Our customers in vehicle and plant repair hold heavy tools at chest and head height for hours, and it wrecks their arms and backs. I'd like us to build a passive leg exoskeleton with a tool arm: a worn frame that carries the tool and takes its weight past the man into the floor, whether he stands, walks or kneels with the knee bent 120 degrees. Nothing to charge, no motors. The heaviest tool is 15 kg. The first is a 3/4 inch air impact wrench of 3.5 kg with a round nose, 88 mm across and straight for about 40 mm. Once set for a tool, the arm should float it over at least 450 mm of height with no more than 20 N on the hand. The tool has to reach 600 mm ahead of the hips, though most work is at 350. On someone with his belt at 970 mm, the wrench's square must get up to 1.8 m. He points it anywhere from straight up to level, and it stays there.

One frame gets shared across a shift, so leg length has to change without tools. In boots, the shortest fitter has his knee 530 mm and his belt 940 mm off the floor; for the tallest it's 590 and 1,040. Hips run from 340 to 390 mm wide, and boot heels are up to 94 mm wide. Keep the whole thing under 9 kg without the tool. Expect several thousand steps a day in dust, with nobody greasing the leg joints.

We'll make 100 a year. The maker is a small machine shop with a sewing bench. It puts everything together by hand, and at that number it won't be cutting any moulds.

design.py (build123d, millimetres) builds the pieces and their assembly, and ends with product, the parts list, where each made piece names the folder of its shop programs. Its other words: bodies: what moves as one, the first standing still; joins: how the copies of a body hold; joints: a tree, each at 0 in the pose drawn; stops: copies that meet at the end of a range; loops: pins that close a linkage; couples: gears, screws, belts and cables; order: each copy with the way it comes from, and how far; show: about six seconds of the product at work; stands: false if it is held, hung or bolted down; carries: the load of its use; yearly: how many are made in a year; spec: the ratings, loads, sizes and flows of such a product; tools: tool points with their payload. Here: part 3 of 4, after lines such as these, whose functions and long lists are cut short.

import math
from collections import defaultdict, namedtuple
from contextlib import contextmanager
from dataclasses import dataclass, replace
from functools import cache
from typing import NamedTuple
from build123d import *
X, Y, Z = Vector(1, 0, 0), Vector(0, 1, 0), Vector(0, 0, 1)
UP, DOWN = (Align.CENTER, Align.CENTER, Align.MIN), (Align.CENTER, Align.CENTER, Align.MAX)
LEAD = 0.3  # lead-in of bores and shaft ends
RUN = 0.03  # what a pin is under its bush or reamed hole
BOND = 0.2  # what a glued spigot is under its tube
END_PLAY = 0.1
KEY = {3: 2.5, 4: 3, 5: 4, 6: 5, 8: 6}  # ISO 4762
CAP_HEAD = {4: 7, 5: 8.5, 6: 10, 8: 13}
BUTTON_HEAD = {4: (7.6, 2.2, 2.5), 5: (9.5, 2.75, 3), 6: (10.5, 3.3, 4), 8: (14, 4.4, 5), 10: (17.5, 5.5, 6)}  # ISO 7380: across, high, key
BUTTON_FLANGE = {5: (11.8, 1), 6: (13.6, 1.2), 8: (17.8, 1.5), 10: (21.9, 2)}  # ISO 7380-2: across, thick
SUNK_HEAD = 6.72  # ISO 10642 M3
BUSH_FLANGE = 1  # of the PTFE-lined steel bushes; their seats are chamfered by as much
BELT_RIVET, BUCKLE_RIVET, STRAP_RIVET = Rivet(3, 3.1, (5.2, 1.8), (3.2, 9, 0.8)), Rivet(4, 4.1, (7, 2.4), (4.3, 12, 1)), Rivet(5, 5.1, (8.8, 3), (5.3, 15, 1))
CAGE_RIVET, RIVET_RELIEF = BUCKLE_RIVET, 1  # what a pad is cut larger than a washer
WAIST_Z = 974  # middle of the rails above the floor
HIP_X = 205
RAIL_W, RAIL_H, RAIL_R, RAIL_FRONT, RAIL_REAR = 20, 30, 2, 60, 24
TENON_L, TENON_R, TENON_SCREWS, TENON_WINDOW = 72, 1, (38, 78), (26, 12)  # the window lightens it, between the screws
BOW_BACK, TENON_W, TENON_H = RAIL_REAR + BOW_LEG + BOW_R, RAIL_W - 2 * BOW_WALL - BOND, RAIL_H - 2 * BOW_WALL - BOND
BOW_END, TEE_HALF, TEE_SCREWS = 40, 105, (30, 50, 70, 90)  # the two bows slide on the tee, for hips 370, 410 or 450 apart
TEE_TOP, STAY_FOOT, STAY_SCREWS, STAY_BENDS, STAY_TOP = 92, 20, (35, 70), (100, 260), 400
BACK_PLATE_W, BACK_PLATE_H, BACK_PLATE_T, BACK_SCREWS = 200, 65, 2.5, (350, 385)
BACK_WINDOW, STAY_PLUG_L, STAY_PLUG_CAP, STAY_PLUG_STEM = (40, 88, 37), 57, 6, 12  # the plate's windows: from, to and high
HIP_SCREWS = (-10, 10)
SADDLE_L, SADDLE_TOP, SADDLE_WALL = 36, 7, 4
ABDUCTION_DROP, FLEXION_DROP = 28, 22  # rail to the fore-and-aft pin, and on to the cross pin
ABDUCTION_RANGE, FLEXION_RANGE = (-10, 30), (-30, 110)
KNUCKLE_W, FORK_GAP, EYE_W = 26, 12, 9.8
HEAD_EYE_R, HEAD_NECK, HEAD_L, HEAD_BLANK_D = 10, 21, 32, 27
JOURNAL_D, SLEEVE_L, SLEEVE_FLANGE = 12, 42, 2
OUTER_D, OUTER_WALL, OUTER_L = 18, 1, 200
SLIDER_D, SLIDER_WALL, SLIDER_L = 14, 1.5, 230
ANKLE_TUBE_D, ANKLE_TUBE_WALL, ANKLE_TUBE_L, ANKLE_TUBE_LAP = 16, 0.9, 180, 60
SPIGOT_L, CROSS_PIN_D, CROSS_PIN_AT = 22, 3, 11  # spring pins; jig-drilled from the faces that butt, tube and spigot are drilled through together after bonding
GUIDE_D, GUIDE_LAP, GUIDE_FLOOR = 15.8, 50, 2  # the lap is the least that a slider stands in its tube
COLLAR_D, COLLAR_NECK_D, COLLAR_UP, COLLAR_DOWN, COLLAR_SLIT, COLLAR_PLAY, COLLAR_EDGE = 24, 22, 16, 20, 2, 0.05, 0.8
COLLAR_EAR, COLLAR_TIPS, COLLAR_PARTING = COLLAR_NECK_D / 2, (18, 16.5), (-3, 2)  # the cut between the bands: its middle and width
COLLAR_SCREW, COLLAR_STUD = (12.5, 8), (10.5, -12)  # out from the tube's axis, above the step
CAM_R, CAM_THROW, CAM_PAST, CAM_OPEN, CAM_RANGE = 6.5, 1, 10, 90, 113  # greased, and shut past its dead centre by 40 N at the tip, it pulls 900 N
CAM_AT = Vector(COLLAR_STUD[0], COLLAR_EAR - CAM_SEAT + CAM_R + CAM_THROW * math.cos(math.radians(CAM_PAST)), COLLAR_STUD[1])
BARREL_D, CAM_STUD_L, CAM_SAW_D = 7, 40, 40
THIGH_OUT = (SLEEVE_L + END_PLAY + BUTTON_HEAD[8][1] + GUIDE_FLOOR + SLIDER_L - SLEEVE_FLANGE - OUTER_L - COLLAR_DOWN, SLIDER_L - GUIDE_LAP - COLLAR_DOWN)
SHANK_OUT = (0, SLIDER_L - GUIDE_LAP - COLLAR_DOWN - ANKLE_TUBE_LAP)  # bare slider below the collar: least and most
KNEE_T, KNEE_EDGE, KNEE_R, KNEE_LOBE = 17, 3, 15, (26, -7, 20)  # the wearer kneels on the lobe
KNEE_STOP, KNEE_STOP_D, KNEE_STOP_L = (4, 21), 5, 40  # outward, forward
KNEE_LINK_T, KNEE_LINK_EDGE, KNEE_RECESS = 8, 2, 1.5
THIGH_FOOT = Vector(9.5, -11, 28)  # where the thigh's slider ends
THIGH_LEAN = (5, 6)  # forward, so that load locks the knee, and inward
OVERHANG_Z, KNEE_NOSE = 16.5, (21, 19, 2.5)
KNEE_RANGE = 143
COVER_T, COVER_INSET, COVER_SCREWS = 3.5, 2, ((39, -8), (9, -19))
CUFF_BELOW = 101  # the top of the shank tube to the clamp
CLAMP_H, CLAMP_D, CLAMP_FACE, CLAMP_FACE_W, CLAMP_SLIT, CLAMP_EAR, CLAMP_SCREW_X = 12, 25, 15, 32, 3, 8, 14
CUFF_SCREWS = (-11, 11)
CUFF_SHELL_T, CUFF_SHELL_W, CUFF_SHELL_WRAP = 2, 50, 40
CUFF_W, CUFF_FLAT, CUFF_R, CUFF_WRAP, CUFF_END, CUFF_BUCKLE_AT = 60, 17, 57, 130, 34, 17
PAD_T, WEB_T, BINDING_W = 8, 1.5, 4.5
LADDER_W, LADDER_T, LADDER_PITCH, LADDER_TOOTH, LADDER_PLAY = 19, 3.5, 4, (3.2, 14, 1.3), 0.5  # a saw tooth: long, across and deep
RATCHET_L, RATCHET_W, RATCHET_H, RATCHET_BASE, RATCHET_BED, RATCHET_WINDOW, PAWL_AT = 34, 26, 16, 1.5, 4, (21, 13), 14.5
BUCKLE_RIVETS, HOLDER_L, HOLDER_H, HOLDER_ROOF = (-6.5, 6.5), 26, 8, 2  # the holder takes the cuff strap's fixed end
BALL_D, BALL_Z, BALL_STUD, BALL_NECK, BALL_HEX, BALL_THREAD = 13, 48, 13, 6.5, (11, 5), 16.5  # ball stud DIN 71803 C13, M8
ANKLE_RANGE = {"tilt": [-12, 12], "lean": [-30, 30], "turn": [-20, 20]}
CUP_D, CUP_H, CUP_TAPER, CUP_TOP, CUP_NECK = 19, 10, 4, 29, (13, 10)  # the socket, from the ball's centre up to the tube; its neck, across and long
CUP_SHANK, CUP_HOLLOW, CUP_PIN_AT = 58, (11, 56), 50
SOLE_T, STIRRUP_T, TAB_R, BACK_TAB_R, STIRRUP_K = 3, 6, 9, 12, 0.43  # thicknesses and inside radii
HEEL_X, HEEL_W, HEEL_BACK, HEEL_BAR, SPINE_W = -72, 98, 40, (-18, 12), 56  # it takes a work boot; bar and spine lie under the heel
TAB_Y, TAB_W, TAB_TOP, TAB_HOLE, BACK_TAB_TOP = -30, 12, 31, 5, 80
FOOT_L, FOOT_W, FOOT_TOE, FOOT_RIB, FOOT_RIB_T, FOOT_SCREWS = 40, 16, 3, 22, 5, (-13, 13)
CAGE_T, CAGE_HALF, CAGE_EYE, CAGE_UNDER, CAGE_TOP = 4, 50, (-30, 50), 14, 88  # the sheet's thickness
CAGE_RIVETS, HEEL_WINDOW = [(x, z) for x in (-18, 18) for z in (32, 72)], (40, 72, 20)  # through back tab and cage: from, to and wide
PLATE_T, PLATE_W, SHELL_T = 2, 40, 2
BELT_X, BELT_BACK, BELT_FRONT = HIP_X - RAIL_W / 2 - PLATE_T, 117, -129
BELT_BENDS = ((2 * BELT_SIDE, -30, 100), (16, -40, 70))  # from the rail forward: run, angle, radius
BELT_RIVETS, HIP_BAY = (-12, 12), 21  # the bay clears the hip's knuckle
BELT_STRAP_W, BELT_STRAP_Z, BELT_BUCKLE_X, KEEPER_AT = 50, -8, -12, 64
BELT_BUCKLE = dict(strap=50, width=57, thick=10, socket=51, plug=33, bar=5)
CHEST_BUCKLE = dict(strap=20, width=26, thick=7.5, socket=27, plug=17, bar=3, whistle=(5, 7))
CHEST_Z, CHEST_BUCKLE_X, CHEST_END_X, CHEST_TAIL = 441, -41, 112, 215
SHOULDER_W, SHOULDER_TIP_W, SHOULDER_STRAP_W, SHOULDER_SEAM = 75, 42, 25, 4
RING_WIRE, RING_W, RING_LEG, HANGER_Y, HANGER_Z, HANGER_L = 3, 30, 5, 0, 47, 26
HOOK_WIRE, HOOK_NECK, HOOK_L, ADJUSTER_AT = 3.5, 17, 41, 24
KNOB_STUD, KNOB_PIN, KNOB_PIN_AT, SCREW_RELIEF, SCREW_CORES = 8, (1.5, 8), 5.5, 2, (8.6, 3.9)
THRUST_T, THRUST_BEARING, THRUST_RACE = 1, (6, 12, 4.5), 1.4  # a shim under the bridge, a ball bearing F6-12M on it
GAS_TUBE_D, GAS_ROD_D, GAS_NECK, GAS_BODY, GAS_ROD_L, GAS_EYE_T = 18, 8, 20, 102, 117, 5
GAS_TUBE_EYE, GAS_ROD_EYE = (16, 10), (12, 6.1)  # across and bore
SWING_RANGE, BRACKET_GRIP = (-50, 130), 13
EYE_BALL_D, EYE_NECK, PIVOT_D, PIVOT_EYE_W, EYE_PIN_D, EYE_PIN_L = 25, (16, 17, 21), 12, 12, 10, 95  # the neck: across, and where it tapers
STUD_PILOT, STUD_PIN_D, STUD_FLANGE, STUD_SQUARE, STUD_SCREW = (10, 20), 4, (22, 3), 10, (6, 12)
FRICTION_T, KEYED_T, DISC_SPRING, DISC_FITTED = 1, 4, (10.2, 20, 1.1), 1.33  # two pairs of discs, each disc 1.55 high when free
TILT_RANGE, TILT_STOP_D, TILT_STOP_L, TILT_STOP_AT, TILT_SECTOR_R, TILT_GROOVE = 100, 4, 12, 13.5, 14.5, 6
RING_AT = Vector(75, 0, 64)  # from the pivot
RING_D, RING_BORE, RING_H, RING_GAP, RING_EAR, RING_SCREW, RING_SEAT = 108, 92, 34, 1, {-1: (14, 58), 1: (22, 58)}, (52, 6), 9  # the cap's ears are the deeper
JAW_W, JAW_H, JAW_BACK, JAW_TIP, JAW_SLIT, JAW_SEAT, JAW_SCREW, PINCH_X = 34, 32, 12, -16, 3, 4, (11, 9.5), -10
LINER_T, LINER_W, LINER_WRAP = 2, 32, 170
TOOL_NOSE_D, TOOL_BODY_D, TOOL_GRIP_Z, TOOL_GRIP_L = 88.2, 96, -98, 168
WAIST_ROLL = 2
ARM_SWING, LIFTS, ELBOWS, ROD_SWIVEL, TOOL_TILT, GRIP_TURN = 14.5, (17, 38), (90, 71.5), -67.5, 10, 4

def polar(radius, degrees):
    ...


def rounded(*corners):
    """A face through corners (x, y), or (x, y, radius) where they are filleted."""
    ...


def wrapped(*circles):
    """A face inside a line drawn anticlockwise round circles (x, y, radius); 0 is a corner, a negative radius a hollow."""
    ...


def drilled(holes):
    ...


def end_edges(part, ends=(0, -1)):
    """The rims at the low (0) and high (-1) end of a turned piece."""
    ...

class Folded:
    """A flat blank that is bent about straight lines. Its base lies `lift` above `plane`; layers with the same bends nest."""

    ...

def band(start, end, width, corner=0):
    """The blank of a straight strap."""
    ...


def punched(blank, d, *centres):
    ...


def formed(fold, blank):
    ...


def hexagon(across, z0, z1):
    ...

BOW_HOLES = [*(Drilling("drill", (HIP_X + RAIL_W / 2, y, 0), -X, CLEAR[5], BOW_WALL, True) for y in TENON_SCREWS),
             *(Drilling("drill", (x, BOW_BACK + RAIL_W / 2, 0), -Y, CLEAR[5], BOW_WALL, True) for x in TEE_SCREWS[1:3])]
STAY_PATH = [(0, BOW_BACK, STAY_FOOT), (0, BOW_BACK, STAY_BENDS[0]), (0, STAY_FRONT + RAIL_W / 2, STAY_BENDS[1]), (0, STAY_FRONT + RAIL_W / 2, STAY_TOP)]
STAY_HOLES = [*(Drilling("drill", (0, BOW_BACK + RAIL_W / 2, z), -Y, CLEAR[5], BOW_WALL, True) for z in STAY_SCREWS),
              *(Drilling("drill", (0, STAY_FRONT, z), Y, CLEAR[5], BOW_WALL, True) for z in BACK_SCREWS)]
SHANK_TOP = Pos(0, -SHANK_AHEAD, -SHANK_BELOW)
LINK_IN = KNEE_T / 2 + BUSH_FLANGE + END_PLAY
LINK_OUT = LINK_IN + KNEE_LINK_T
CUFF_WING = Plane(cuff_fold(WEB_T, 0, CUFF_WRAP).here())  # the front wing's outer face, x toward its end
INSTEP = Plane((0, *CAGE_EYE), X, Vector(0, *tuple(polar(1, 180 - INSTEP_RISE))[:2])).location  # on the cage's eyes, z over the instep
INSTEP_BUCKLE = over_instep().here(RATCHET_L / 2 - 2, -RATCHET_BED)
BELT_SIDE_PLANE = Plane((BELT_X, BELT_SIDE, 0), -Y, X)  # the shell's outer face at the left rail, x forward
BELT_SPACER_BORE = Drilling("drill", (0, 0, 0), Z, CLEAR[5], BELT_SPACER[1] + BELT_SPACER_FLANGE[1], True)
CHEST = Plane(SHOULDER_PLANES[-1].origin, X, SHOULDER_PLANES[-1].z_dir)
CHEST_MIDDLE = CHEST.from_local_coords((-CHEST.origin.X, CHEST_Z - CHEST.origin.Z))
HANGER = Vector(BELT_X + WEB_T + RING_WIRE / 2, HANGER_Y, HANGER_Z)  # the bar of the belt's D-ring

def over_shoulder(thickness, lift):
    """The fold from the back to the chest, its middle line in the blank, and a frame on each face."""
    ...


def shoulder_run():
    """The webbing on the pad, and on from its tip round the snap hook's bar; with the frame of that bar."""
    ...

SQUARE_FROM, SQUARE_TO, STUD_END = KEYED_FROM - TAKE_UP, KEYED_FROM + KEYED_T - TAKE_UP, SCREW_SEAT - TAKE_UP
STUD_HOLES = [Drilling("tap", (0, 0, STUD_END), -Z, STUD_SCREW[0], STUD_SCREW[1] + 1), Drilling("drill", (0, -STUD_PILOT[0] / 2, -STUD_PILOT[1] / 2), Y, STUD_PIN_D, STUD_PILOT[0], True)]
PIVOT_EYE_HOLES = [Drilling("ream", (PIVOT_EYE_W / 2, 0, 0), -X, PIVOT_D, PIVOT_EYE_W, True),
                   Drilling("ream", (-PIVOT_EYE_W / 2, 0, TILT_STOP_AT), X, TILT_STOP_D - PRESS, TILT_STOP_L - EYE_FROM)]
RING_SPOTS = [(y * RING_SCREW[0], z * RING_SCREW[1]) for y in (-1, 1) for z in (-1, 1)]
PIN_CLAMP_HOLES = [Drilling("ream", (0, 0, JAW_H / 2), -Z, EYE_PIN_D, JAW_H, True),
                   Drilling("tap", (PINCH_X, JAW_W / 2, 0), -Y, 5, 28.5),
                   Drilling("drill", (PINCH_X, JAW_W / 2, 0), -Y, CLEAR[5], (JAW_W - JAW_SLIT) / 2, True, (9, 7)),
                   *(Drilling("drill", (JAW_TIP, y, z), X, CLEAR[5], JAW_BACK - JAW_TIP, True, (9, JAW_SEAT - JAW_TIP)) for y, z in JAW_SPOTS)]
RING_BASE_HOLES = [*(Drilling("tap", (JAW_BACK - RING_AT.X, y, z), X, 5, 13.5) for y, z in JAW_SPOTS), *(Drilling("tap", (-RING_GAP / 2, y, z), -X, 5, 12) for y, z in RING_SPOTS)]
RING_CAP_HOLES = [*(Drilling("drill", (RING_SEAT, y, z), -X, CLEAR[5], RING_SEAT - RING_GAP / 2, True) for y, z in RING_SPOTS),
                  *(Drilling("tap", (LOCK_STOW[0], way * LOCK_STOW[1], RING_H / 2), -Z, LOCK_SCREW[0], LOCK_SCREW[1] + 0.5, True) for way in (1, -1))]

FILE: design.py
@cache
def pivot_stud_blank():
    with BuildPart() as blank:
        Cylinder((STUD_PILOT[0] - BOND / 2) / 2, STUD_PILOT[1], align=DOWN)
        Cylinder(TILT_SECTOR_R, STUD_FLANGE[1], align=UP)
        Cylinder((PIVOT_D - RUN) / 2, SQUARE_TO, align=UP)
        Cylinder((STUD_SQUARE - RUN) / 2, STUD_END, align=UP)
        chamfer(end_edges(blank), LEAD)
        add(STUD_HOLES[0].solid(), mode=Mode.SUBTRACT)
    return blank.part


@cache
def make_pivot_stud():
    """Bonded and pinned in the rod's end; x is up. The eye's stop pin runs round its flange, and its square keys the outer washer."""
    track, slack = (STUD_FLANGE[0] + TILT_GROOVE) / 2, (TILT_GROOVE - TILT_STOP_D) / 2
    end = TILT_RANGE - math.degrees(math.acos((track ** 2 + TILT_STOP_AT ** 2 - slack ** 2) / (2 * track * TILT_STOP_AT)))
    with BuildPart() as stud:
        add(pivot_stud_blank())
        with BuildSketch():
            SlotArc(Edge.make_circle(track, start_angle=-end, end_angle=end), TILT_GROOVE)
        extrude(amount=STUD_FLANGE[1], mode=Mode.SUBTRACT)
        with BuildSketch(Plane.XY.offset(SQUARE_FROM)):
            Circle(PIVOT_D)
            Rectangle(STUD_SQUARE, STUD_SQUARE, mode=Mode.SUBTRACT)
        extrude(amount=SQUARE_TO - SQUARE_FROM, mode=Mode.SUBTRACT)
        add(STUD_HOLES[1].solid(), mode=Mode.SUBTRACT)
    return stud.part


def keyed_washer():
    """It takes the friction's torque off the discs and the screw."""
    half = (STUD_SQUARE + END_PLAY) / 2
    return Folded(Plane.XY, KEYED_T), Face(Wire.make_circle(STUD_FLANGE[0] / 2)).cut(band((-half, 0), (half, 0), 2 * half, 1)).face()


@cache
def make_keyed_washer():
    return formed(*keyed_washer())


@cache
def pivot_eye_blank():
    neck, low, high = EYE_NECK
    with BuildPart() as blank:
        with BuildSketch(Plane.XZ):
            Circle(EYE_BALL_D / 2)
            add(rounded((0, 0), (neck / 2, 0), (neck / 2, low), (EYE_PIN_D / 2, high), (EYE_PIN_D / 2, EYE_PIN_L - 0.8), (EYE_PIN_D / 2 - 0.8, EYE_PIN_L), (0, EYE_PIN_L)))
            with Locations((0, 1 - EYE_BALL_D / 2)):
                Rectangle(EYE_BALL_D, 2 * EYE_PIN_L, align=(Align.MIN, Align.MIN), mode=Mode.INTERSECT)
        revolve(axis=Axis.Z)
    return blank.part


@cache
def make_pivot_eye():
    with BuildPart() as eye:
        add(pivot_eye_blank())
        Box(PIVOT_EYE_W, 2 * EYE_BALL_D, 3 * EYE_PIN_L, mode=Mode.INTERSECT)
        add(drilled(PIVOT_EYE_HOLES), mode=Mode.SUBTRACT)
    return eye.part


@cache
def make_pin_clamp():
    """Slit, so that the ring can be slid and turned on the pivot's pin."""
    with BuildPart() as clamp:
        with BuildSketch():
            add(rounded((JAW_BACK, -JAW_W / 2), (JAW_BACK, JAW_W / 2), (JAW_TIP, JAW_W / 2, 1), (JAW_TIP, -JAW_W / 2, 1)))
        extrude(amount=JAW_H / 2, both=True)
        with Locations((JAW_TIP / 2, 0, 0)):
            Box(-JAW_TIP, JAW_SLIT, JAW_H, mode=Mode.SUBTRACT)
        add(drilled(PIN_CLAMP_HOLES), mode=Mode.SUBTRACT)
    return clamp.part


def half_ring(way):
    """The outline of the half toward +x (1) or -x (-1)."""
    (x, y), gap = RING_EAR[way], RING_GAP / 2
    face = wrapped((gap, y, 0), (gap, -y, 0), (x - 6, 6 - y, 6), (0, 0, RING_D / 2), (x - 6, y - 6, 6))
    return punched(face, RING_BORE, (0, 0)).rotate(Axis.Z, 90 - 90 * way)


@cache
def make_ring_base():
    with BuildPart() as base:
        with BuildSketch() as plan:
            add(half_ring(-1))
            with Locations((JAW_BACK - RING_AT.X, 0)):
                Rectangle(14, JAW_W, align=(Align.MIN, Align.CENTER))
            fillet([v for v in plan.vertices() if abs(abs(v.Y) - JAW_W / 2) < 1e-6 and v.X > JAW_BACK - RING_AT.X + 1], 8)
        extrude(amount=RING_H / 2, both=True)
        add(drilled(RING_BASE_HOLES), mode=Mode.SUBTRACT)
    return base.part


@cache
def make_ring_cap():
    with BuildPart() as cap:
        with BuildSketch():
            add(half_ring(1))
        extrude(amount=RING_H / 2, both=True)
        with BuildSketch(Plane.YZ.offset(RING_SEAT)):
            with Locations(*((y + math.copysign(10, y), z) for y, z in RING_SPOTS)):
                SlotCenterToCenter(20, 9.5)  # open pockets for the screws' heads
        extrude(amount=RING_D, mode=Mode.SUBTRACT)
        add(drilled(RING_CAP_HOLES), mode=Mode.SUBTRACT)
    return cap.part


def ring_liner():
    start = polar(1, -LINER_WRAP / 2)
    fold = Folded(Plane(start * (RING_BORE / 2), Z.cross(start), -start), LINER_T).turn(0, LINER_WRAP, RING_BORE / 2)
    return fold, band((0, 0), fold.spot, LINER_W)


@cache
def make_ring_liner():
    return formed(*ring_liner())


# ================================================================ bought parts
def screw_shank(d, length):
    with BuildPart() as shank:
        Cylinder(d / 2, length, align=DOWN)
        chamfer(end_edges(shank, [0]), min(0.12 * d, 0.6))
    return shank.part


@cache
def cap_screw(d, length):  # ISO 4762
    with BuildPart() as screw:
        Cylinder(CAP_HEAD[d] / 2, d, align=UP)
        chamfer(end_edges(screw, [-1]), 0.09 * d)
        add(screw_shank(d, length))
        add(hexagon(KEY[d], 0.45 * d, d), mode=Mode.SUBTRACT)
    return screw.part


@cache
def button_screw(d, length):  # ISO 7380
    across, high, key = BUTTON_HEAD[d]
    with BuildPart() as screw:
        with BuildSketch(Plane.XZ):
            with BuildLine():
                Polyline((0.62 * key, high), (0, high), (0, 0), (across / 2, 0), (across / 2, 0.15 * high))
                RadiusArc((across / 2, 0.15 * high), (0.62 * key, high), -0.65 * across)
            make_face()
        revolve(axis=Axis.Z)
        add(screw_shank(d, length))
        add(hexagon(key, 0.4 * high, high), mode=Mode.SUBTRACT)
    return screw.part


@cache
def flanged_screw(d, length):  # ISO 7380-2
    (across, thick), (_, high, key) = BUTTON_FLANGE[d], BUTTON_HEAD[d]
    with BuildPart() as screw:
        add(button_screw(d, length))
        Cylinder(across / 2, thick, align=UP)
        add(hexagon(key, 0.4 * high, high), mode=Mode.SUBTRACT)
    return screw.part


@cache
def make_cover_screw():  # ISO 10642 M3 x 8
    with BuildPart() as screw:
        Cone(1.5, SUNK_HEAD / 2, SUNK_HEAD / 2 - 1.5, align=DOWN)
        add(screw_shank(3, 8))
        add(hexagon(2, -1.3, 0), mode=Mode.SUBTRACT)
    return screw.part


@cache
def shoulder_screw(d, length, thread, thread_length, neck, head, key):
    """ISO 7379; the shoulder's end is at z = 0."""
    with BuildPart() as screw:
        with Locations((0, 0, length)):
            Cylinder(head[0] / 2, head[1], align=UP)
        chamfer(end_edges(screw, [-1]), 0.04 * head[0])
        Cylinder((d - RUN) / 2, length, align=UP)
        Cylinder(neck[0] / 2, neck[1], align=DOWN)
        with Locations((0, 0, -neck[1])):
            add(screw_shank(thread, thread_length - neck[1]))
        add(hexagon(key, length + 0.45 * head[1], length + head[1]), mode=Mode.SUBTRACT)
    return screw.part


@cache
def ring(bore, outside, thick):
    """A washer or a shim, on z = 0."""
    with BuildPart() as piece:
        Cylinder(outside / 2, thick, align=UP)
        Cylinder(bore / 2, thick, align=UP, mode=Mode.SUBTRACT)
    return piece.part

@cache
def make_disc_spring():  # DIN 2093 A 20, as fitted
    bore, outside, thick = DISC_SPRING
    with BuildPart() as disc:
        with BuildSketch(Plane.XZ):
            Polygon((outside / 2, 0), (outside / 2, thick), (bore / 2, DISC_FITTED), (bore / 2, DISC_FITTED - thick), align=None)
        revolve(axis=Axis.Z)
    return disc.part


@cache
def dowel(d, length):  # ISO 2338
    with BuildPart() as pin:
        Cylinder(d / 2, length, align=UP)
        chamfer(end_edges(pin), 0.1 * d)
    return pin.part


@cache
def spring_pin(d, length):  # ISO 8752
    with BuildPart() as pin:
        Cylinder(d / 2, length, align=DOWN)
        chamfer(end_edges(pin), 0.1 * d)
        Cylinder(0.3 * d, length, align=DOWN, mode=Mode.SUBTRACT)
        Box(0.12 * d, d, length, align=(Align.CENTER, Align.MAX, Align.MAX), mode=Mode.SUBTRACT)
    return pin.part


@cache
def rivet(size, work):
    """Solid, with both heads, as set through the work and a washer."""
    rim, high, grip = size.head[0] / 2, size.head[1], work + size.washer[2]
    dome = (rim ** 2 + high ** 2) / (2 * high)
    with BuildPart() as piece:
        with BuildSketch(Plane.XZ):
            with BuildLine():
                Polyline((rim, 0), (size.d / 2, 0), (size.d / 2, -grip), (rim, -grip))
                RadiusArc((rim, -grip), (0, -grip - high), dome)
                Line((0, -grip - high), (0, high))
                RadiusArc((0, high), (rim, 0), dome)
            make_face()
        revolve(axis=Axis.Z)
    return piece.part


@cache
def flanged_bush(bore, outside, length, flange):
    with BuildPart() as bush:
        Cylinder(outside / 2, length - BUSH_FLANGE, align=DOWN)
        chamfer(end_edges(bush, [0]), 0.25)
        Cylinder(flange / 2, BUSH_FLANGE, align=UP)
        Hole(bore / 2)
    return bush.part


@cache
def make_thrust_seat():
    """The lower race of a thrust ball bearing, with its caged balls."""
    bore, outside, high = THRUST_BEARING
    with BuildPart() as seat:
        Cylinder(outside / 2, THRUST_RACE, align=UP)
        Cylinder(outside / 2 - 0.3, high - THRUST_RACE, align=UP)
        Hole(bore / 2 + 0.1)
    return seat.part


@cache
def make_thumb_nut():  # DIN 466 M4
    with BuildPart() as nut:
        Cylinder(4, 5.2, align=UP)
        with BuildSketch(Plane.XY.offset(5.2)):
            Circle(8)
            with PolarLocations(8.3, 20):
                Circle(0.7, mode=Mode.SUBTRACT)
        extrude(amount=4)
        Hole(2)
    return nut.part


@cache
def make_ankle_stud():  # DIN 71803 C13
    """The origin is the ball's centre."""
    with BuildPart() as stud:
        Sphere((BALL_D - RUN) / 2)
        Cylinder(BALL_NECK / 2, BALL_STUD, align=DOWN)
        add(hexagon(BALL_HEX[0], -BALL_STUD, BALL_HEX[1] - BALL_STUD))
        with Locations((0, 0, -BALL_STUD)):
            add(screw_shank(8, BALL_THREAD))
    return stud.part


@cache
def make_gas_spring_tube():
    """Along x from its eye, whose pin runs along y."""
    with BuildPart() as body:
        with BuildSketch():
            mouth, bore = GAS_NECK + GAS_BODY, GAS_ROD_D / 2 + 0.05
            add(rounded((GAS_NECK, 0), (GAS_NECK + 4, 0), (GAS_NECK + 4, bore), (mouth, bore), (mouth, GAS_TUBE_D / 2, 1.5), (GAS_NECK, GAS_TUBE_D / 2, 3.5)))
            with Locations((mouth - 9, GAS_TUBE_D / 2 + 0.6)):
                Circle(1.2, mode=Mode.SUBTRACT)
        revolve(axis=Axis.X)
        with BuildSketch(Plane.XZ):
            add(wrapped((0, 0, GAS_TUBE_EYE[0] / 2), (GAS_NECK, -4.5, 0), (GAS_NECK, 4.5, 0)))
            Circle(GAS_TUBE_EYE[1] / 2, mode=Mode.SUBTRACT)
        extrude(amount=GAS_EYE_T / 2, both=True)
    return body.part


@cache
def make_gas_spring_rod():
    """Along x from its eye."""
    with BuildPart() as rod:
        with BuildSketch(Plane.YZ.offset(GAS_NECK)):
            Circle(GAS_ROD_D / 2)
        extrude(amount=GAS_ROD_L - GAS_NECK)
        with BuildSketch(Plane.XZ):
            Circle(GAS_ROD_EYE[0] / 2)
            Rectangle(GAS_NECK, GAS_ROD_D - 2, align=(Align.MIN, Align.CENTER))
            Circle(GAS_ROD_EYE[1] / 2, mode=Mode.SUBTRACT)
        extrude(amount=GAS_EYE_T / 2, both=True)
    return rod.part


@cache
def make_star_knob():  # DIN 6336, 25 with an M5 bush
    with BuildPart() as knob:
        with BuildSketch(Plane.XY.offset(8)) as star:
            Circle(12.5)
            with PolarLocations(14, 7):
                Circle(3.75, mode=Mode.SUBTRACT)
            fillet(star.vertices(), 1.5)
        extrude(amount=8)
        fillet(knob.faces().sort_by(Axis.Z)[-1].edges(), 1)
        Cylinder(6, 8, align=UP)
        Cylinder(2.5, 9, align=UP, mode=Mode.SUBTRACT)
        with Locations(Plane.XZ.location * Pos(0, KNOB_PIN_AT)):
            Hole(KNOB_PIN[0] / 2)  # drilled through with the screw
    return knob.part


@cache
def make_ratchet_buckle():
    """Its base lies on z = 0. The strap is pushed through toward +x, under the lever's drum and the pawl; the rivets are set through the lever's window."""
    half, inside, roof, (window, window_w) = RATCHET_L / 2, LADDER_W + 2 * LADDER_PLAY, RATCHET_BED + LADDER_T + LADDER_PLAY, RATCHET_WINDOW
    drum = (4 - half, roof + 3.5, 3.5)
    with BuildPart() as buckle:
        with BuildSketch(Plane.XZ):
            add(rounded((-half, 0), (half, 0), (half, roof + 3, 3), (-4, RATCHET_H - 1, 10), (-half, RATCHET_H - 1, 4)))
        extrude(amount=RATCHET_W / 2, both=True)
        for length, floor in ((RATCHET_L, RATCHET_BED), (window, RATCHET_BASE)):
            with Locations((0, 0, floor)):
                Box(length, inside, RATCHET_H, align=UP, mode=Mode.SUBTRACT)
        with BuildSketch(Plane.XZ):
            add(wrapped(drum, (half, RATCHET_H - 1.5, 1.5)))  # the lever
        extrude(amount=inside / 2 - LADDER_PLAY, both=True)
        with Locations((0, 0, roof)):
            Box(window, window_w, RATCHET_H, align=UP, mode=Mode.SUBTRACT)
        with Locations(Plane.XZ.location * Pos(*drum[:2])):
            Cylinder(1.5, RATCHET_W + 1)  # its axle
        with BuildSketch(Plane.XZ):
            add(rounded((window / 2, roof), (half - 1, roof), (half - 1, roof + 2.5, 1), (window / 2, roof + 2.5, 1)))  # the pawl
        extrude(amount=inside / 2, both=True)
        with BuildSketch(Plane.XZ):
            Polygon((PAWL_AT - 2.5, roof), (PAWL_AT, roof - LADDER_PLAY - LADDER_TOOTH[2] + END_PLAY), (PAWL_AT, roof), align=None)  # its tooth
        extrude(amount=LADDER_TOOTH[1] / 2 - LADDER_PLAY, both=True)
        with Locations(*((x, 0, 0) for x in BUCKLE_RIVETS)):
            Cylinder(BUCKLE_RIVET.hole / 2, 2 * RATCHET_BASE, mode=Mode.SUBTRACT)
    return buckle.part


@cache
def make_strap_holder():
    """A saddle over the end of a ladder strap, which runs along x; its rivets' heads lie in a recess."""
    with BuildPart() as holder:
        with BuildSketch(Plane.XZ):
            add(rounded((-HOLDER_L / 2, 0), (HOLDER_L / 2, 0), (HOLDER_L / 2, HOLDER_H, 3), (-HOLDER_L / 2, HOLDER_H, 3)))
        extrude(amount=RATCHET_W / 2, both=True)
        Box(HOLDER_L, LADDER_W + LADDER_PLAY, LADDER_T, align=UP, mode=Mode.SUBTRACT)
        with BuildSketch(Plane.XY.offset(LADDER_T + HOLDER_ROOF)):
            SlotCenterToCenter(BUCKLE_RIVETS[1] - BUCKLE_RIVETS[0], BUCKLE_RIVET.head[0] + RIVET_RELIEF)
        extrude(amount=HOLDER_H, mode=Mode.SUBTRACT)
        with Locations(*((x, 0, 0) for x in BUCKLE_RIVETS)):
            Cylinder(BUCKLE_RIVET.hole / 2, 2 * HOLDER_H, mode=Mode.SUBTRACT)
    return holder.part


def strap_end(x, strap, width, thick, bar):
    """The slotted end of a buckle's half, at +x or -x, with a round bar for the strap."""
    way = math.copysign(1, x)
    with BuildPart(mode=Mode.PRIVATE) as end:
        with BuildSketch(Plane.XZ):
            add(wrapped((x - way * bar / 2, 0, bar / 2 + 0.5), (x - way * 2.6 * bar, 0, thick / 2 - 0.2)))
        extrude(amount=width / 2, both=True)
        with Locations((x - way * 0.9 * bar, 0, 0)):
            Box(2.2 * bar, strap + 1, thick, mode=Mode.SUBTRACT)
        with Locations(Plane.XZ.location * Pos(x - way * bar / 2, 0)):
            Cylinder(bar / 2, width - 1)
    return end.part


@cache
def buckle_socket(strap, width, thick, socket, bar, **_):
    """Of a side-release buckle; the two halves meet at x = 0."""
    body, mouth = socket - 2.4 * bar, 0.18 * socket
    with BuildPart() as half:
        with BuildSketch():
            with Locations((-body / 2, 0)):
                Rectangle(body, width)
            with Locations(*((-0.55 * body, way * 0.62 * width) for way in (1, -1))):
                Ellipse(0.33 * body, 0.25 * width, mode=Mode.SUBTRACT)  # finger bays
        extrude(amount=thick / 2, both=True)
        with Locations((-0.4 * body, 0, 0)):
            Box(0.8 * body, 0.84 * width, 0.6 * thick, mode=Mode.SUBTRACT)
        with Locations((-(mouth + 0.8 * body) / 2, 0, 0)):
            Box(0.8 * body - mouth, width, 0.6 * thick, mode=Mode.SUBTRACT)
        add(strap_end(-socket, strap, width - 0.2, thick, bar))
    return half.part


@cache
def buckle_plug(strap, width, thick, socket, plug, bar, whistle=None):
    tip, mouth, arm = 0.8 * (socket - 2.4 * bar) - 1, 0.18 * socket, 0.42 * width - 0.2
    with BuildPart() as half:
        with Locations((0.1, 0, 0)):
            Box(plug - 2.4 * bar, width, thick, align=(Align.MIN, Align.CENTER, Align.CENTER))
        with Locations(((plug - 2.4 * bar) / 2 + 0.1, 0, thick / 2)):
            Box(0.45 * (plug - 2.4 * bar), strap + 1, thick / 2, mode=Mode.SUBTRACT)
        with BuildSketch():
            for way in (1, -1):
                corners = ((1, 0.75 * arm), (1, arm), (-mouth, arm), (-mouth, width / 2, 0.5), (-0.7 * tip, 0.46 * width, 5), (-tip, 0.3 * width), (-0.6 * tip, 0.75 * arm))
                add(rounded(*((x, way * y, *r) for x, y, *r in corners)))
        extrude(amount=0.3 * thick - 0.2, both=True)
        add(strap_end(plug, strap, width - 0.2, thick, bar))
        if whistle:
            with BuildSketch(Plane.XZ.offset(-width / 2)):
                with Locations(((plug - 2.4 * bar) / 2, 0)):
                    RectangleRounded(whistle[0], whistle[0], 1.5)
                    Rectangle(whistle[0] - 2, 1.5, mode=Mode.SUBTRACT)
            extrude(amount=-whistle[1])
    return half.part


@cache
def keeper(strap, gap, length):
    """A loop round both legs of a strap, which runs along x."""
    with BuildPart() as loop:
        with BuildSketch(Plane.YZ):
            RectangleRounded(strap + 5.5, gap + 2 * WEB_T + 4, 2.5)
            Rectangle(strap + 1, gap + 2 * WEB_T - 0.4, mode=Mode.SUBTRACT)
        extrude(amount=length / 2, both=True)
        with Locations((0, 0, gap / 2)):
            Box(length - 8, strap + 1, 10, align=UP, mode=Mode.SUBTRACT)
    return loop.part


@cache
def make_chest_slider():
    """The webbing runs along x through its two bars."""
    with BuildPart() as slider:
        with BuildSketch():
            RectangleRounded(20, SHOULDER_STRAP_W + 9, 3)
            Rectangle(11, SHOULDER_STRAP_W + 1, mode=Mode.SUBTRACT)
        extrude(amount=5)
        extrude(slider.faces().sort_by(Axis.Z)[0], amount=0.8)
        Box(20, SHOULDER_STRAP_W + 1, WEB_T - 0.2, align=UP, mode=Mode.SUBTRACT)
    return slider.part


@cache
def make_d_ring():
    """Its bar lies along y through the origin, and its bow points to +x."""
    with BuildPart() as piece:
        with BuildLine() as path:
            add(rounded((0, -RING_W / 2, 2), (RING_LEG + RING_W / 2, -RING_W / 2, RING_W / 2), (RING_LEG + RING_W / 2, RING_W / 2, RING_W / 2), (0, RING_W / 2, 2)).outer_wire())
        with BuildSketch(Plane(path.wire() @ 0, z_dir=path.wire() % 0)):
            Circle(RING_WIRE / 2)
        sweep(path=path.wire())
    return piece.part


@cache
def make_hook_eye():
    """Of a swivel snap hook: the strap's bar lies along y through the origin, and the hook hangs toward +x."""
    half = SHOULDER_STRAP_W / 2 + 2.6
    with BuildPart() as eye:
        with BuildLine() as path:
            add(rounded((0, -half, 2.2), (9, -half, 5), (9, half, 5), (0, half, 2.2)).outer_wire())
        with BuildSketch(Plane(path.wire() @ 0, z_dir=path.wire() % 0)):
            Circle(HOOK_WIRE / 2)
        sweep(path=path.wire())
        with BuildSketch(Plane.YZ.offset(6.5)):
            Circle(4)
        extrude(amount=HOOK_NECK - 6.5)
    return eye.part


@cache
def make_snap_hook():
    with BuildPart() as hook:
        with BuildSketch():
            add(wrapped((HOOK_L - 6, 0, 6 + HOOK_WIRE), (HOOK_NECK, 4, 0), (HOOK_NECK, -4, 0)))
            add(wrapped((HOOK_L - 6, 0, 6), (HOOK_NECK + 7, 0, 2.5)), mode=Mode.SUBTRACT)
        extrude(amount=HOOK_WIRE / 2, both=True)
    return hook.part


# The wrench that the clamp holds; the origin is the ring's centre, and the grip points to -y.
@cache
def make_wrench_nose():
    with BuildPart() as nose:
        with BuildSketch(Plane.XZ):
            add(rounded((0, -48), (TOOL_BODY_D / 2, -48), (TOOL_BODY_D / 2, -24, 3), (TOOL_NOSE_D / 2, -20), (TOOL_NOSE_D / 2, 24, 9), (23, 43), (23, 48, 2), (0, 48)))
        revolve(axis=Axis.Z)
    return nose.part


@cache
def make_wrench_anvil():
    with BuildPart() as anvil:
        with Locations((0, 0, 48)):
            Cylinder(13.5, 5, align=UP)
            Box(19, 19, 29, align=UP)  # 3/4 inch square drive
        chamfer(anvil.faces().sort_by(Axis.Z)[-1].edges(), 1.5)
        with Locations(Plane.XZ.location * Pos(0, 65)):
            Cylinder(2.5, 20, mode=Mode.SUBTRACT)
    return anvil.part


@cache
def make_wrench_body():
    with BuildPart() as body:
        with BuildSketch(Plane.XZ):
            add(rounded((0, -152), (TOOL_BODY_D / 2 - 2, -152, 14), (TOOL_BODY_D / 2 + 1, -130), (TOOL_BODY_D / 2 - 1, -128), (TOOL_BODY_D / 2 - 1, -48), (0, -48)))
        revolve(axis=Axis.Z)
        with BuildSketch(Plane.XY.offset(-127)):
            with PolarLocations(TOOL_BODY_D / 2 - 2, 4, 45):
                RectangleRounded(4, 7, 1.5)  # ribs over the tie bolts
        extrude(amount=79)
        with BuildSketch(Plane.XY.offset(-152)):
            with PolarLocations(26, 4, 45):
                Circle(4.5)  # the rear cap's sunk screws
        extrude(amount=2, mode=Mode.SUBTRACT)
        with BuildSketch(Plane.XY.offset(-150)):
            with PolarLocations(26, 4, 45):
                RegularPolygon(2, 6, major_radius=False)
        extrude(amount=3, mode=Mode.SUBTRACT)
        with BuildSketch(Plane.XY.offset(-152)):
            with Locations((0, -20)):
                SlotOverall(22, 14, rotation=90)  # regulator
        extrude(amount=-5)
        for y, z, wide, high in ((35, 6, 44, 72), (75, 3, 34, 48), (125, 0, 37, 52), (TOOL_GRIP_L, -2, 36, 58)):
            with BuildSketch(Plane.XZ.offset(y)):
                with Locations((0, TOOL_GRIP_Z + z)):
                    RectangleRounded(wide, high, 15)
        loft()
        with BuildSketch(Plane.XZ.offset(TOOL_GRIP_L)):
            with Locations((0, TOOL_GRIP_Z - 17)):
                Circle(12)  # air inlet
                Circle(7, mode=Mode.SUBTRACT)
        extrude(amount=16)
        with BuildSketch(Plane.XZ.offset(TOOL_GRIP_L)):
            with Locations((0, TOOL_GRIP_Z + 11)):
                Circle(14)  # exhaust
                Circle(11, mode=Mode.SUBTRACT)
        extrude(amount=5)
        with BuildSketch(Plane.YZ):
            add(rounded((-52, -72), (-74, -76), (-74, -58, 4), (-52, -52, 4)))  # trigger
        extrude(amount=7, both=True)
    return body.part


# ================================================================ where the copies go, and in which order
places, bodies = defaultdict(list), defaultdict(list)
joins, joints, stops, loops, couples, groups, benches = [], [], [], [], [], [], [[]]
bodies["waist"] = []


def xyz(vector):
    return [round(value, 9) for value in Vector(vector)]


def pointing(at, way):
    return xyz((at * Pos(way)).position - at.position)


def facing(point, way):
    return Plane(point, z_dir=way).location


def sided(hand, at):
    """A place on the left, or its mirror image on the right."""
    plane, flip = Plane(at), lambda v: Vector(hand * v.X, v.Y, v.Z)
    return Plane(flip(plane.origin), flip(plane.x_dir), flip(plane.z_dir)).location


def lay(piece, body, at):
    places[piece].append(at)
    bodies[body].append(f"{piece}-{len(places[piece])}")
    return bodies[body][-1]


def step(copies, at, way=Z, travel=40, **how):
    benches[-1].append({"put": copies, **(how or {"from": pointing(at, way), "travel": travel})} if benches[-1] else {"put": copies})


def put(piece, body, at, way=Z, travel=40, **held):
    """Lays a copy, which comes along its own `way`; held: join=copy or copies."""
    copy, how = lay(piece, body, at), {word: held.pop(word) for word in ("in_place", "path") if word in held}
    step([copy], at, way, travel, **how)
    joins.extend([copy, other, kind] for kind, others in held.items() for other in ([others] if isinstance(others, str) else others))
    return copy


@contextmanager
def aside(name, at, way=Z, travel=60, **how):
    """What is put meanwhile is built on its own bench, and comes as one."""
    benches.append([])
    yield
    groups.append({"group": name, "steps": benches.pop()})
    step([f"@{name}"], at, way, travel, **how)


def joint(name, kind, on, at, way, limits=None, ends=(), drawn=0, **words):
    """It moves the body of its name."""
    joints.append({"name": name, "type": kind, "on": on, "moves": name, "at": xyz(at.position), "axis": pointing(at, way), **words})
    if limits:
        joints[-1]["range"] = [round(limit - drawn, 2) for limit in limits]
    stops.extend({"joint": name, "at": limit, "between": list(pair)} for limit, pair in zip(joints[-1].get("range", ()), ends) if pair)


def bushed(piece, body, eye, at, width):
    """A flanged bush in each side of an eye whose axis is z."""
    return [put(piece, body, at * facing(Z * (way * width / 2), Z * way), travel=15, press=eye) for way in (1, -1)]


WAIST = Pos(0, 0, WAIST_Z) * Rot(0, -WAIST_ROLL, 0)
HANDS = {1: "Left", -1: "Right"}
RIVETS = {"Belt rivet": (BELT_RIVET, PLATE_T + SHELL_T, "Rivet washer"),  # its size, what it goes through, and its washer
          "Cuff rivet": (BUCKLE_RIVET, RATCHET_BASE + WEB_T, "Buckle washer"),
          "Holder rivet": (BUCKLE_RIVET, HOLDER_ROOF + LADDER_T + WEB_T, "Buckle washer"),
          "Buckle rivet": (BUCKLE_RIVET, RATCHET_BASE + LADDER_T, "Buckle washer"),
          "Cage rivet": (CAGE_RIVET, STIRRUP_T + CAGE_T, "Buckle washer"),
          "Strap rivet": (STRAP_RIVET, CAGE_T + LADDER_T, "Strap washer")}


def build_frame():
    put("Frame tee", "waist", WAIST * Pos(0, BOW_BACK, 0))
    for hand in HANDS:
        bow = put("Rear bow", "waist", WAIST * Rot(0, 90 - 90 * hand, 0), X, TEE_HALF - BOW_END + 5)
        for hole in BOW_HOLES[2:]:
            put("Frame screw, thread lock", "waist", WAIST * sided(hand, facing(hole.at, Y)), travel=20)
        rail = WAIST * Pos(hand * HIP_X, 0, 0)
        put("Side rail", "waist", rail, -Y, TENON_L + 5, glue=bow)
        for y in TENON_SCREWS:
            put("Frame screw, thread lock", "waist", rail * facing((hand * RAIL_W / 2, y, 0), X * hand), travel=20)
        block = rail * Rot(0, 0, 90 - 90 * hand)
        with aside(f"hip block {hand}", block, X, RAIL_W + 10):
            bushed("Hip bush", "waist", put("Hip block", "waist", block), block * facing((0, 0, -ABDUCTION_DROP), Y), EYE_W)
        for y in HIP_SCREWS:
            put("Frame screw, thread lock", "waist", block * facing((RAIL_W / 2 + SADDLE_WALL, y, 0), X), travel=20)


def build_buckle(name, at, sizes):
    """at: the middle between its bars. Returns the half for each hand."""
    at *= Pos((sizes["socket"] - sizes["plug"]) / 2, 0, 0)
    halves = {hand: lay(f"{name} buckle {half}", "waist", at) for hand, half in ((1, "plug"), (-1, "socket"))}
    step(list(halves.values()), at)
    return halves


def build_stay():
    put("Back plate", "waist", WAIST, Y)
    with aside("back stay", WAIST, Z, TEE_TOP):
        put("Back stay", "waist", WAIST, glue="Frame tee-1")
        put("Stay plug", "waist", WAIST * Pos(STAY_PATH[-1]), Z, STAY_PLUG_L + 5)
    for hole in STAY_HOLES[:2]:
        put("Frame screw, thread lock", "waist", WAIST * facing(hole.at, Y), travel=20)
    for z in BACK_SCREWS:
        seat = WAIST * facing((0, BELT_BACK + SHELL_T, z), -Y)
        put("Belt spacer", "waist", seat, travel=15)
        put("Back screw, thread lock", "waist", seat * Pos(0, 0, BELT_SPACER_BORE.depth), travel=25)


def riveted(piece, body, at, **held):
    """at: under its first head, with z out of the work. The second head is set on the washer."""
    size, work, washer = RIVETS[piece]
    put(washer, body, at * Pos(0, 0, -work - size.washer[2]), -Z, 10)
    put(piece, body, at, travel=25, **held)


def build_belt():
    with aside("belt", WAIST, Z, 100):
        shell = put("Belt shell", "waist", WAIST)
        rivets = Folded(BELT_SIDE_PLANE, PLATE_T).turn(*BELT_BENDS[0]).here(BELT_BENDS[1][0] / 2, PLATE_T)
        for hand in HANDS:
            put("Belt plate", "waist", WAIST * Rot(0, 90 - 90 * hand, 0), X)
            for z in BELT_RIVETS:
                riveted("Belt rivet", "waist", WAIST * sided(hand, rivets * Pos(0, z, 0)))
        put("Belt pad", "waist", WAIST, Z, 100, glue=shell)
    for hand in HANDS:
        for y in HIP_SCREWS:
            seat = WAIST * facing((hand * BELT_X, y, 0), X * -hand)
            put("Belt spacer", "waist", seat, travel=15)
            put("Frame screw, thread lock", "waist", seat * Pos(0, 0, BELT_SPACER_BORE.depth), travel=25)
    front = WAIST * Plane((BELT_BUCKLE_X, BELT_FRONT - WEB_T - BELT_BUCKLE["bar"] / 2, BELT_STRAP_Z), X, -Y).location
    for hand, half in build_buckle("Belt", front, BELT_BUCKLE).items():
        loop = put("Belt keeper", "waist", front * Pos(hand * KEEPER_AT, 0, 0))
        put(f"{HANDS[hand]} belt strap", "waist", WAIST, in_place="threaded", sew=shell, tie=half, clamp=loop)  # not knotted: it jams round the buckle's bar
    return shell


def build_harness(belt):
    yoke, (_, line, faces) = put("Back yoke", "waist", WAIST, Y, sew=belt), over_shoulder(WEB_T, 0)
    on_strap = lambda k, run, lift: faces[k] * Plane(line[k + 1] + Z * lift, line[k + 1] - line[k], Z).location * Pos(run, 0, 0)
    shells = {}
    build_stay()
    for hand, side in HANDS.items():
        place = lambda at: WAIST * sided(hand, at)
        with aside(f"{side.lower()} shoulder", WAIST, X * hand, 200):
            shells[hand] = put(f"{side} shoulder shell", "waist", WAIST, sew=yoke)
            put(f"{side} shoulder pad", "waist", WAIST, -Z, 300, glue=shells[hand])
        bar = place(Pos(HANGER) * Rot(0, -90, 0) * Rot(180, 0, 0))
        hook_at = place(shoulder_run()[2])
        belt_ring = put("D-ring", "waist", bar)
        put("Hanger tab", "waist", bar, in_place="threaded", sew=belt)
        hook = [lay(piece, "waist", hook_at) for piece in ("Snap hook eye", "Snap hook")]
        step(hook, hook_at, -X)
        joins.append([hook[1], belt_ring, "linked"])
        slider = put("Chest slider", "waist", place(on_strap(3, -12, 0)))
        adjuster = put("Strap adjuster", "waist", hook_at * Pos(-ADJUSTER_AT, 0, 0))
        # Not knotted: the webbing doubles round the hook's bar, and adjuster and slider hold on it by friction
        strap = put(f"{side} shoulder strap", "waist", WAIST, in_place="threaded", sew=shells[hand], tie=hook[0], clamp=[slider, adjuster])
        put("Shoulder band", "waist", place(on_strap(1, 0, WEB_T)), sew=strap)
        bar = place(on_strap(2, 6, 2 * WEB_T + RING_WIRE / 2))
        put("D-ring", "waist", bar)
        put("Hanger tab", "waist", bar, in_place="threaded", sew=strap)
    middle = WAIST * Plane(CHEST_MIDDLE + X * CHEST_BUCKLE_X, X, CHEST.z_dir).offset(WEB_T + CHEST_BUCKLE["bar"] / 2).location
    for hand, half in build_buckle("Chest", middle, CHEST_BUCKLE).items():
        put(f"{HANDS[hand]} chest strap", "waist", WAIST, in_place="threaded", sew=shells[hand], tie=half)  # not knotted: it jams round the buckle's bar


def build_collar(name, outer, at, travel):
    """The quick-release collar on the end of an outer tube."""
    cam = at * Pos(CAM_AT)
    with aside(f"{name} collar", at, -Z, travel):
        collar = put("Collar", outer, at)
        put("Collar screw", outer, at * facing((COLLAR_SCREW[0], -COLLAR_EAR, COLLAR_SCREW[1]), -Y), travel=25)
        with aside(f"{name} cam", cam, Y, CAM_STUD_L):
            lever = put("Cam lever", f"{name} lever", cam)
            put("Cam barrel", outer, cam, travel=20)
            stud = put("Cam stud, thread lock", outer, cam * facing(Y * (BARREL_D / 2 - 0.7 - CAM_STUD_L), -Y), travel=15)
        put("Thumb nut", outer, at * facing((COLLAR_STUD[0], -COLLAR_EAR, COLLAR_STUD[1]), -Y), travel=20)
    joint(f"{name} lever", "hinge", outer, cam, -Z, (0, CAM_RANGE), [(lever, collar), (lever, stud)], holds_by=[lever, collar])
    return collar


def build_cuff(leg, body, tube, at):
    with aside(f"{leg.side} cuff", at, Z * -leg.hand, OUTER_L):
        clamp = put("Cuff clamp", body, at)
        put("Cuff clamp screw", body, at * facing((CLAMP_SCREW_X, -CLAMP_EAR, 0), -Y), travel=20)
        shell = put("Cuff shell", body, at, -X)
        for y in CUFF_SCREWS:
            put("Cuff screw", body, at * facing((-CLAMP_FACE - CUFF_SHELL_T, y, 0), -X), travel=15)
        cover = put("Cuff cover", body, at, Z, CUFF_W + 5, glue=shell)
        front, rear = (at * Rot(flip, 0, 0) * CUFF_WING.location * Pos(CUFF_BUCKLE_AT, 0, 0) for flip in (0, 180))
        put("Ratchet buckle", body, front * Rot(0, 0, 180), travel=20)
        for x in BUCKLE_RIVETS:
            riveted("Cuff rivet", body, front * Pos(x, 0, RATCHET_BASE))
        put("Cuff strap", body, at, in_place="threaded")
        put("Strap holder", body, rear, travel=15)
        for x in BUCKLE_RIVETS:
            riveted("Holder rivet", body, rear * Pos(x, 0, LADDER_T + HOLDER_ROOF))
        for flip in (0, 180):
            put("Cuff binding", body, at * Rot(flip, 0, 0), Z, 10, sew=cover)
        put("Cuff pad", body, at, Z, CUFF_W + 5, glue=cover)
    joins.append([clamp, tube, "clamp"])


def build_stirrup(leg, at):
    body, turned = f"{leg.side} ankle", Rot(0, 0, 90 - 90 * leg.hand)
    plate = put(f"{HANDS[leg.hand]} stirrup", body, at)
    put("Strut foot", body, at * Pos(0, 0, SOLE_T + STIRRUP_T) * turned)
    for y in FOOT_SCREWS:
        put("Foot screw, thread lock", body, at * facing((0, y, SOLE_T), -Z), travel=15)
    put("Ground pad", body, at * Pos(0, 0, SOLE_T / 2) * Rot(0, 90 - 90 * leg.hand, 0) * Pos(0, 0, -SOLE_T / 2), Z * -leg.hand, 10, glue=plate)
    heel = at * Pos(leg.hand * HEEL_X, 0, 0)
    cage = put("Heel cage", body, heel, Z, BACK_TAB_TOP)
    for x, z in CAGE_RIVETS:
        riveted("Cage rivet", body, heel * facing((x, HEEL_BACK, z), -Y), stake=[plate, cage])
    instep = heel * INSTEP * turned
    with aside(f"{leg.side} instep buckle", instep, -X, 30):
        straps = {-1: put("Buckle strap", body, instep)}
        put("Ratchet buckle", body, instep * INSTEP_BUCKLE, travel=20)
        for x in BUCKLE_RIVETS:
            riveted("Buckle rivet", body, instep * INSTEP_BUCKLE * Pos(x, 0, RATCHET_BASE))
    straps[1] = put("Instep strap", body, instep, in_place="threaded")
    for way in (1, -1):
        riveted("Strap rivet", body, instep * facing(X * (way * CAGE_HALF), X * -way), stake=[cage, straps[way]])

def build_leg(leg):
    hand, side = leg.hand, HANDS[leg.hand]
    knuckle, head, thigh, slider, shank, lower, foot = (f"{leg.side} {name}" for name in ("hip abduction", "hip flexion", "hip twist", "thigh slide", "knee", "shank slide", "ankle"))
    cross = WAIST * Pos(hand * HIP_X, 0, -ABDUCTION_DROP) * Rot(0, -hand * leg.abduction, 0)
    eye = cross * Pos(0, 0, -FLEXION_DROP) * Rot(-leg.flexion, 0, 0)
    top = eye * Pos(0, 0, -HEAD_L) * Rot(0, 0, hand * leg.twist)
    upper_collar = top * Pos(0, 0, -SLEEVE_FLANGE - OUTER_L)
    thigh_end = upper_collar * Pos(0, 0, -COLLAR_DOWN - leg.thigh_out)
    knee = thigh_end * (Pos(hand * THIGH_FOOT.X, THIGH_FOOT.Y, THIGH_FOOT.Z) * Rot(THIGH_LEAN[0], -hand * THIGH_LEAN[1], 0)).inverse()
    lower_collar = knee * SHANK_TOP * Pos(0, 0, -OUTER_L)
    shank_out = (lower_collar.position.Z - BALL_Z) / Plane(knee).z_dir.Z - COLLAR_DOWN - ANKLE_TUBE_L - CUP_TOP  # set so that the stirrup is on the floor
    ankle_top = lower_collar * Pos(0, 0, -COLLAR_DOWN - shank_out)
    ball = ankle_top * Pos(0, 0, -ANKLE_TUBE_L - CUP_TOP)
    floor = Pos(ball.position.X, ball.position.Y, 0) * Rot(0, 0, hand * leg.toe_out)
    on_axle = lambda x, way: knee * facing(X * (hand * x), X * (hand * way))
    cross_pin = lambda piece, body, at, d, spigot: put(piece, body, at * facing((0, -d / 2, 0), -Y), travel=25, press=spigot)

    fork = put("Hip knuckle", knuckle, cross, -Z, 25)
    put("Hip pin", knuckle, cross * facing(Y * (-KNUCKLE_W / 2), -Y), travel=35)
    put("Pin screw, thread lock", knuckle, cross * facing(Y * (KNUCKLE_W / 2 + END_PLAY), Y), travel=15)
    with aside(f"{leg.side} leg", eye, -Z, 40):
        strut_eye = put("Hip head", head, eye)
        bushed("Hip bush", head, strut_eye, eye * facing((0, 0, 0), X), EYE_W)
        twist_sleeve = put("Twist sleeve", thigh, top, -Z, SLEEVE_L + 5)
        journal_screw = put("Journal screw, thread lock", head, eye * facing((0, 0, -HEAD_L - SLEEVE_L - END_PLAY), -Z), travel=20)
        tube = put("Thigh tube", thigh, top * Pos(0, 0, -SLEEVE_FLANGE), -Z, SLEEVE_L + 10, glue=twist_sleeve)
        with aside(f"{leg.side} thigh slider", upper_collar, -Z, OUTER_L):
            slider_top = thigh_end * Pos(0, 0, SLIDER_L)
            thigh_slider = put("Thigh slider", slider, slider_top)
            thigh_cap = put("Guide cap", slider, slider_top, Z, GUIDE_LAP + 5, glue=thigh_slider)
        thigh_collar = build_collar(f"{leg.side} thigh", thigh, upper_collar * Rot(0, 0, leg.collars[0] - hand * leg.twist), SLIDER_L + COLLAR_UP)
        link = put(f"{side} knee link", slider, knee, Plane(knee.inverse() * thigh_end).z_dir * -1, SPIGOT_L + 5, glue=thigh_slider)
        cross_pin("Slider pin", slider, thigh_end * Pos(0, 0, CROSS_PIN_AT), SLIDER_D, link)
        with aside(f"{leg.side} knee body", knee, X * -hand, 25):
            heart = put(f"{side} knee body", shank, knee)
            stop = put("Knee stop", shank, knee * Pos(hand * KNEE_STOP[0], -KNEE_STOP[1], OVERHANG_Z - KNEE_STOP_L), Z, KNEE_STOP_L + 5, press=heart)
            bushed("Knee bush", shank, heart, on_axle(0, 1), KNEE_T)
        put("Knee axle", slider, on_axle(-LINK_IN, -1), travel=25)
        put("Knee screw, thread lock", slider, on_axle(LINK_OUT - KNEE_RECESS, 1), travel=20)
        put(f"{side} knee cover", shank, knee, X * -hand, 10)
        for u, z in COVER_SCREWS:
            put("Cover screw", shank, knee * facing((-hand * (KNEE_T / 2 + COVER_T), -u, z), X * -hand), travel=15)
        shank_tube = put("Shank tube", shank, knee * SHANK_TOP, -Z, SPIGOT_L + 5, glue=heart)
        cross_pin("Shank pin", shank, knee * SHANK_TOP * Pos(0, 0, -CROSS_PIN_AT), OUTER_D, heart)
        build_cuff(leg, shank, shank_tube, knee * SHANK_TOP * Pos(0, 0, -CUFF_BELOW) * Rot(0, 0, hand * (leg.cuff - leg.twist)) * Rot(0, 90 - 90 * hand, 0))
        with aside(f"{leg.side} shank slider", lower_collar, -Z, OUTER_L):
            slider_top = ankle_top * Pos(0, 0, SLIDER_L - ANKLE_TUBE_LAP)
            shank_slider = put("Shank slider", lower, slider_top)
            shank_cap = put("Guide cap", lower, slider_top, Z, GUIDE_LAP + 5, glue=shank_slider)
        shank_collar = build_collar(f"{leg.side} shank", shank, lower_collar * Rot(0, 0, leg.collars[1] - hand * leg.twist), SLIDER_L + COLLAR_UP)
        ankle_tube = put("Ankle tube", lower, ankle_top, -Z, ANKLE_TUBE_LAP + 5, glue=shank_slider)
        cross_pin("Ankle tube pin", lower, ankle_top * Pos(0, 0, CROSS_PIN_AT - ANKLE_TUBE_LAP), ANKLE_TUBE_D, shank_slider)
        with aside(f"{leg.side} ankle joint", ball, -Z, CUP_SHANK + 5):
            put("Ankle stud, thread lock", foot, floor * Pos(0, 0, BALL_Z))
            socket = put("Ankle socket", lower, ball, Z, 15, glue=ankle_tube)
        cross_pin("Ankle tube pin", lower, ball * Pos(0, 0, CUP_TOP + CUP_PIN_AT), ANKLE_TUBE_D, socket)
        with aside(f"{leg.side} stirrup", floor, -Z, 100):
            build_stirrup(leg, floor)
    put("Flexion pin" if hand > 0 else "Hip pin", knuckle, cross * facing((hand * KNUCKLE_W / 2, 0, -FLEXION_DROP), X * hand), travel=35)
    put("Pin screw, thread lock", knuckle, cross * facing((-hand * (KNUCKLE_W / 2 + END_PLAY), 0, -FLEXION_DROP), X * -hand), travel=15)
    joins.extend(([thigh_collar, tube, "clamp"], [shank_collar, shank_tube, "clamp"]))

    block, worn = f"Hip block-{1 if hand > 0 else 2}", dict(holds_by="hand", lifted=True)
    aside_first = {"after": {"left hip abduction": -ABDUCTION_RANGE[0]}} if hand < 0 else {}
    joint(knuckle, "hinge", "waist", cross, Y * -hand, ABDUCTION_RANGE, [(fork, block)] * 2, leg.abduction, **worn, **aside_first)
    joint(head, "hinge", knuckle, eye, -X, FLEXION_RANGE, [(strut_eye, fork)] * 2, leg.flexion, **worn, **({"after": {"arm swing": SWING_RANGE[0] - ARM_SWING}} if hand > 0 else {}))
    joint(thigh, "hinge", head, top, Z * hand, **worn)
    joint(slider, "slide", thigh, upper_collar, -Z, THIGH_OUT, [(thigh_cap, journal_screw), (thigh_cap, thigh_collar)], leg.thigh_out,
          holds_by=[thigh_collar, thigh_slider], after={f"{leg.side} thigh lever": CAM_OPEN}, lifted=True)
    joint(shank, "hinge", slider, knee, X, (0, KNEE_RANGE), [(stop, link), (heart, link)], **worn)
    joint(lower, "slide", shank, lower_collar, -Z, SHANK_OUT, [(ankle_tube, shank_collar), (shank_cap, shank_collar)], shank_out,
          holds_by=[shank_collar, shank_slider], after={f"{leg.side} shank lever": CAM_OPEN}, lifted=True)
    joint(foot, "ball", lower, Pos(ball.position) * Rot(0, 0, hand * leg.toe_out), Z, range=ANKLE_RANGE, **worn)


def build_hinge(name, hinge, lugs, at):
    """A pin from above through the lugs of a block, and the screw that keeps it."""
    put(f"{name} pin", lugs, at * Pos(0, 0, hinge.height / 2), travel=hinge.height + 5)
    put(f"{name} screw, thread lock", lugs, at * facing(-Z * (hinge.height / 2 + END_PLAY), -Z), travel=20)
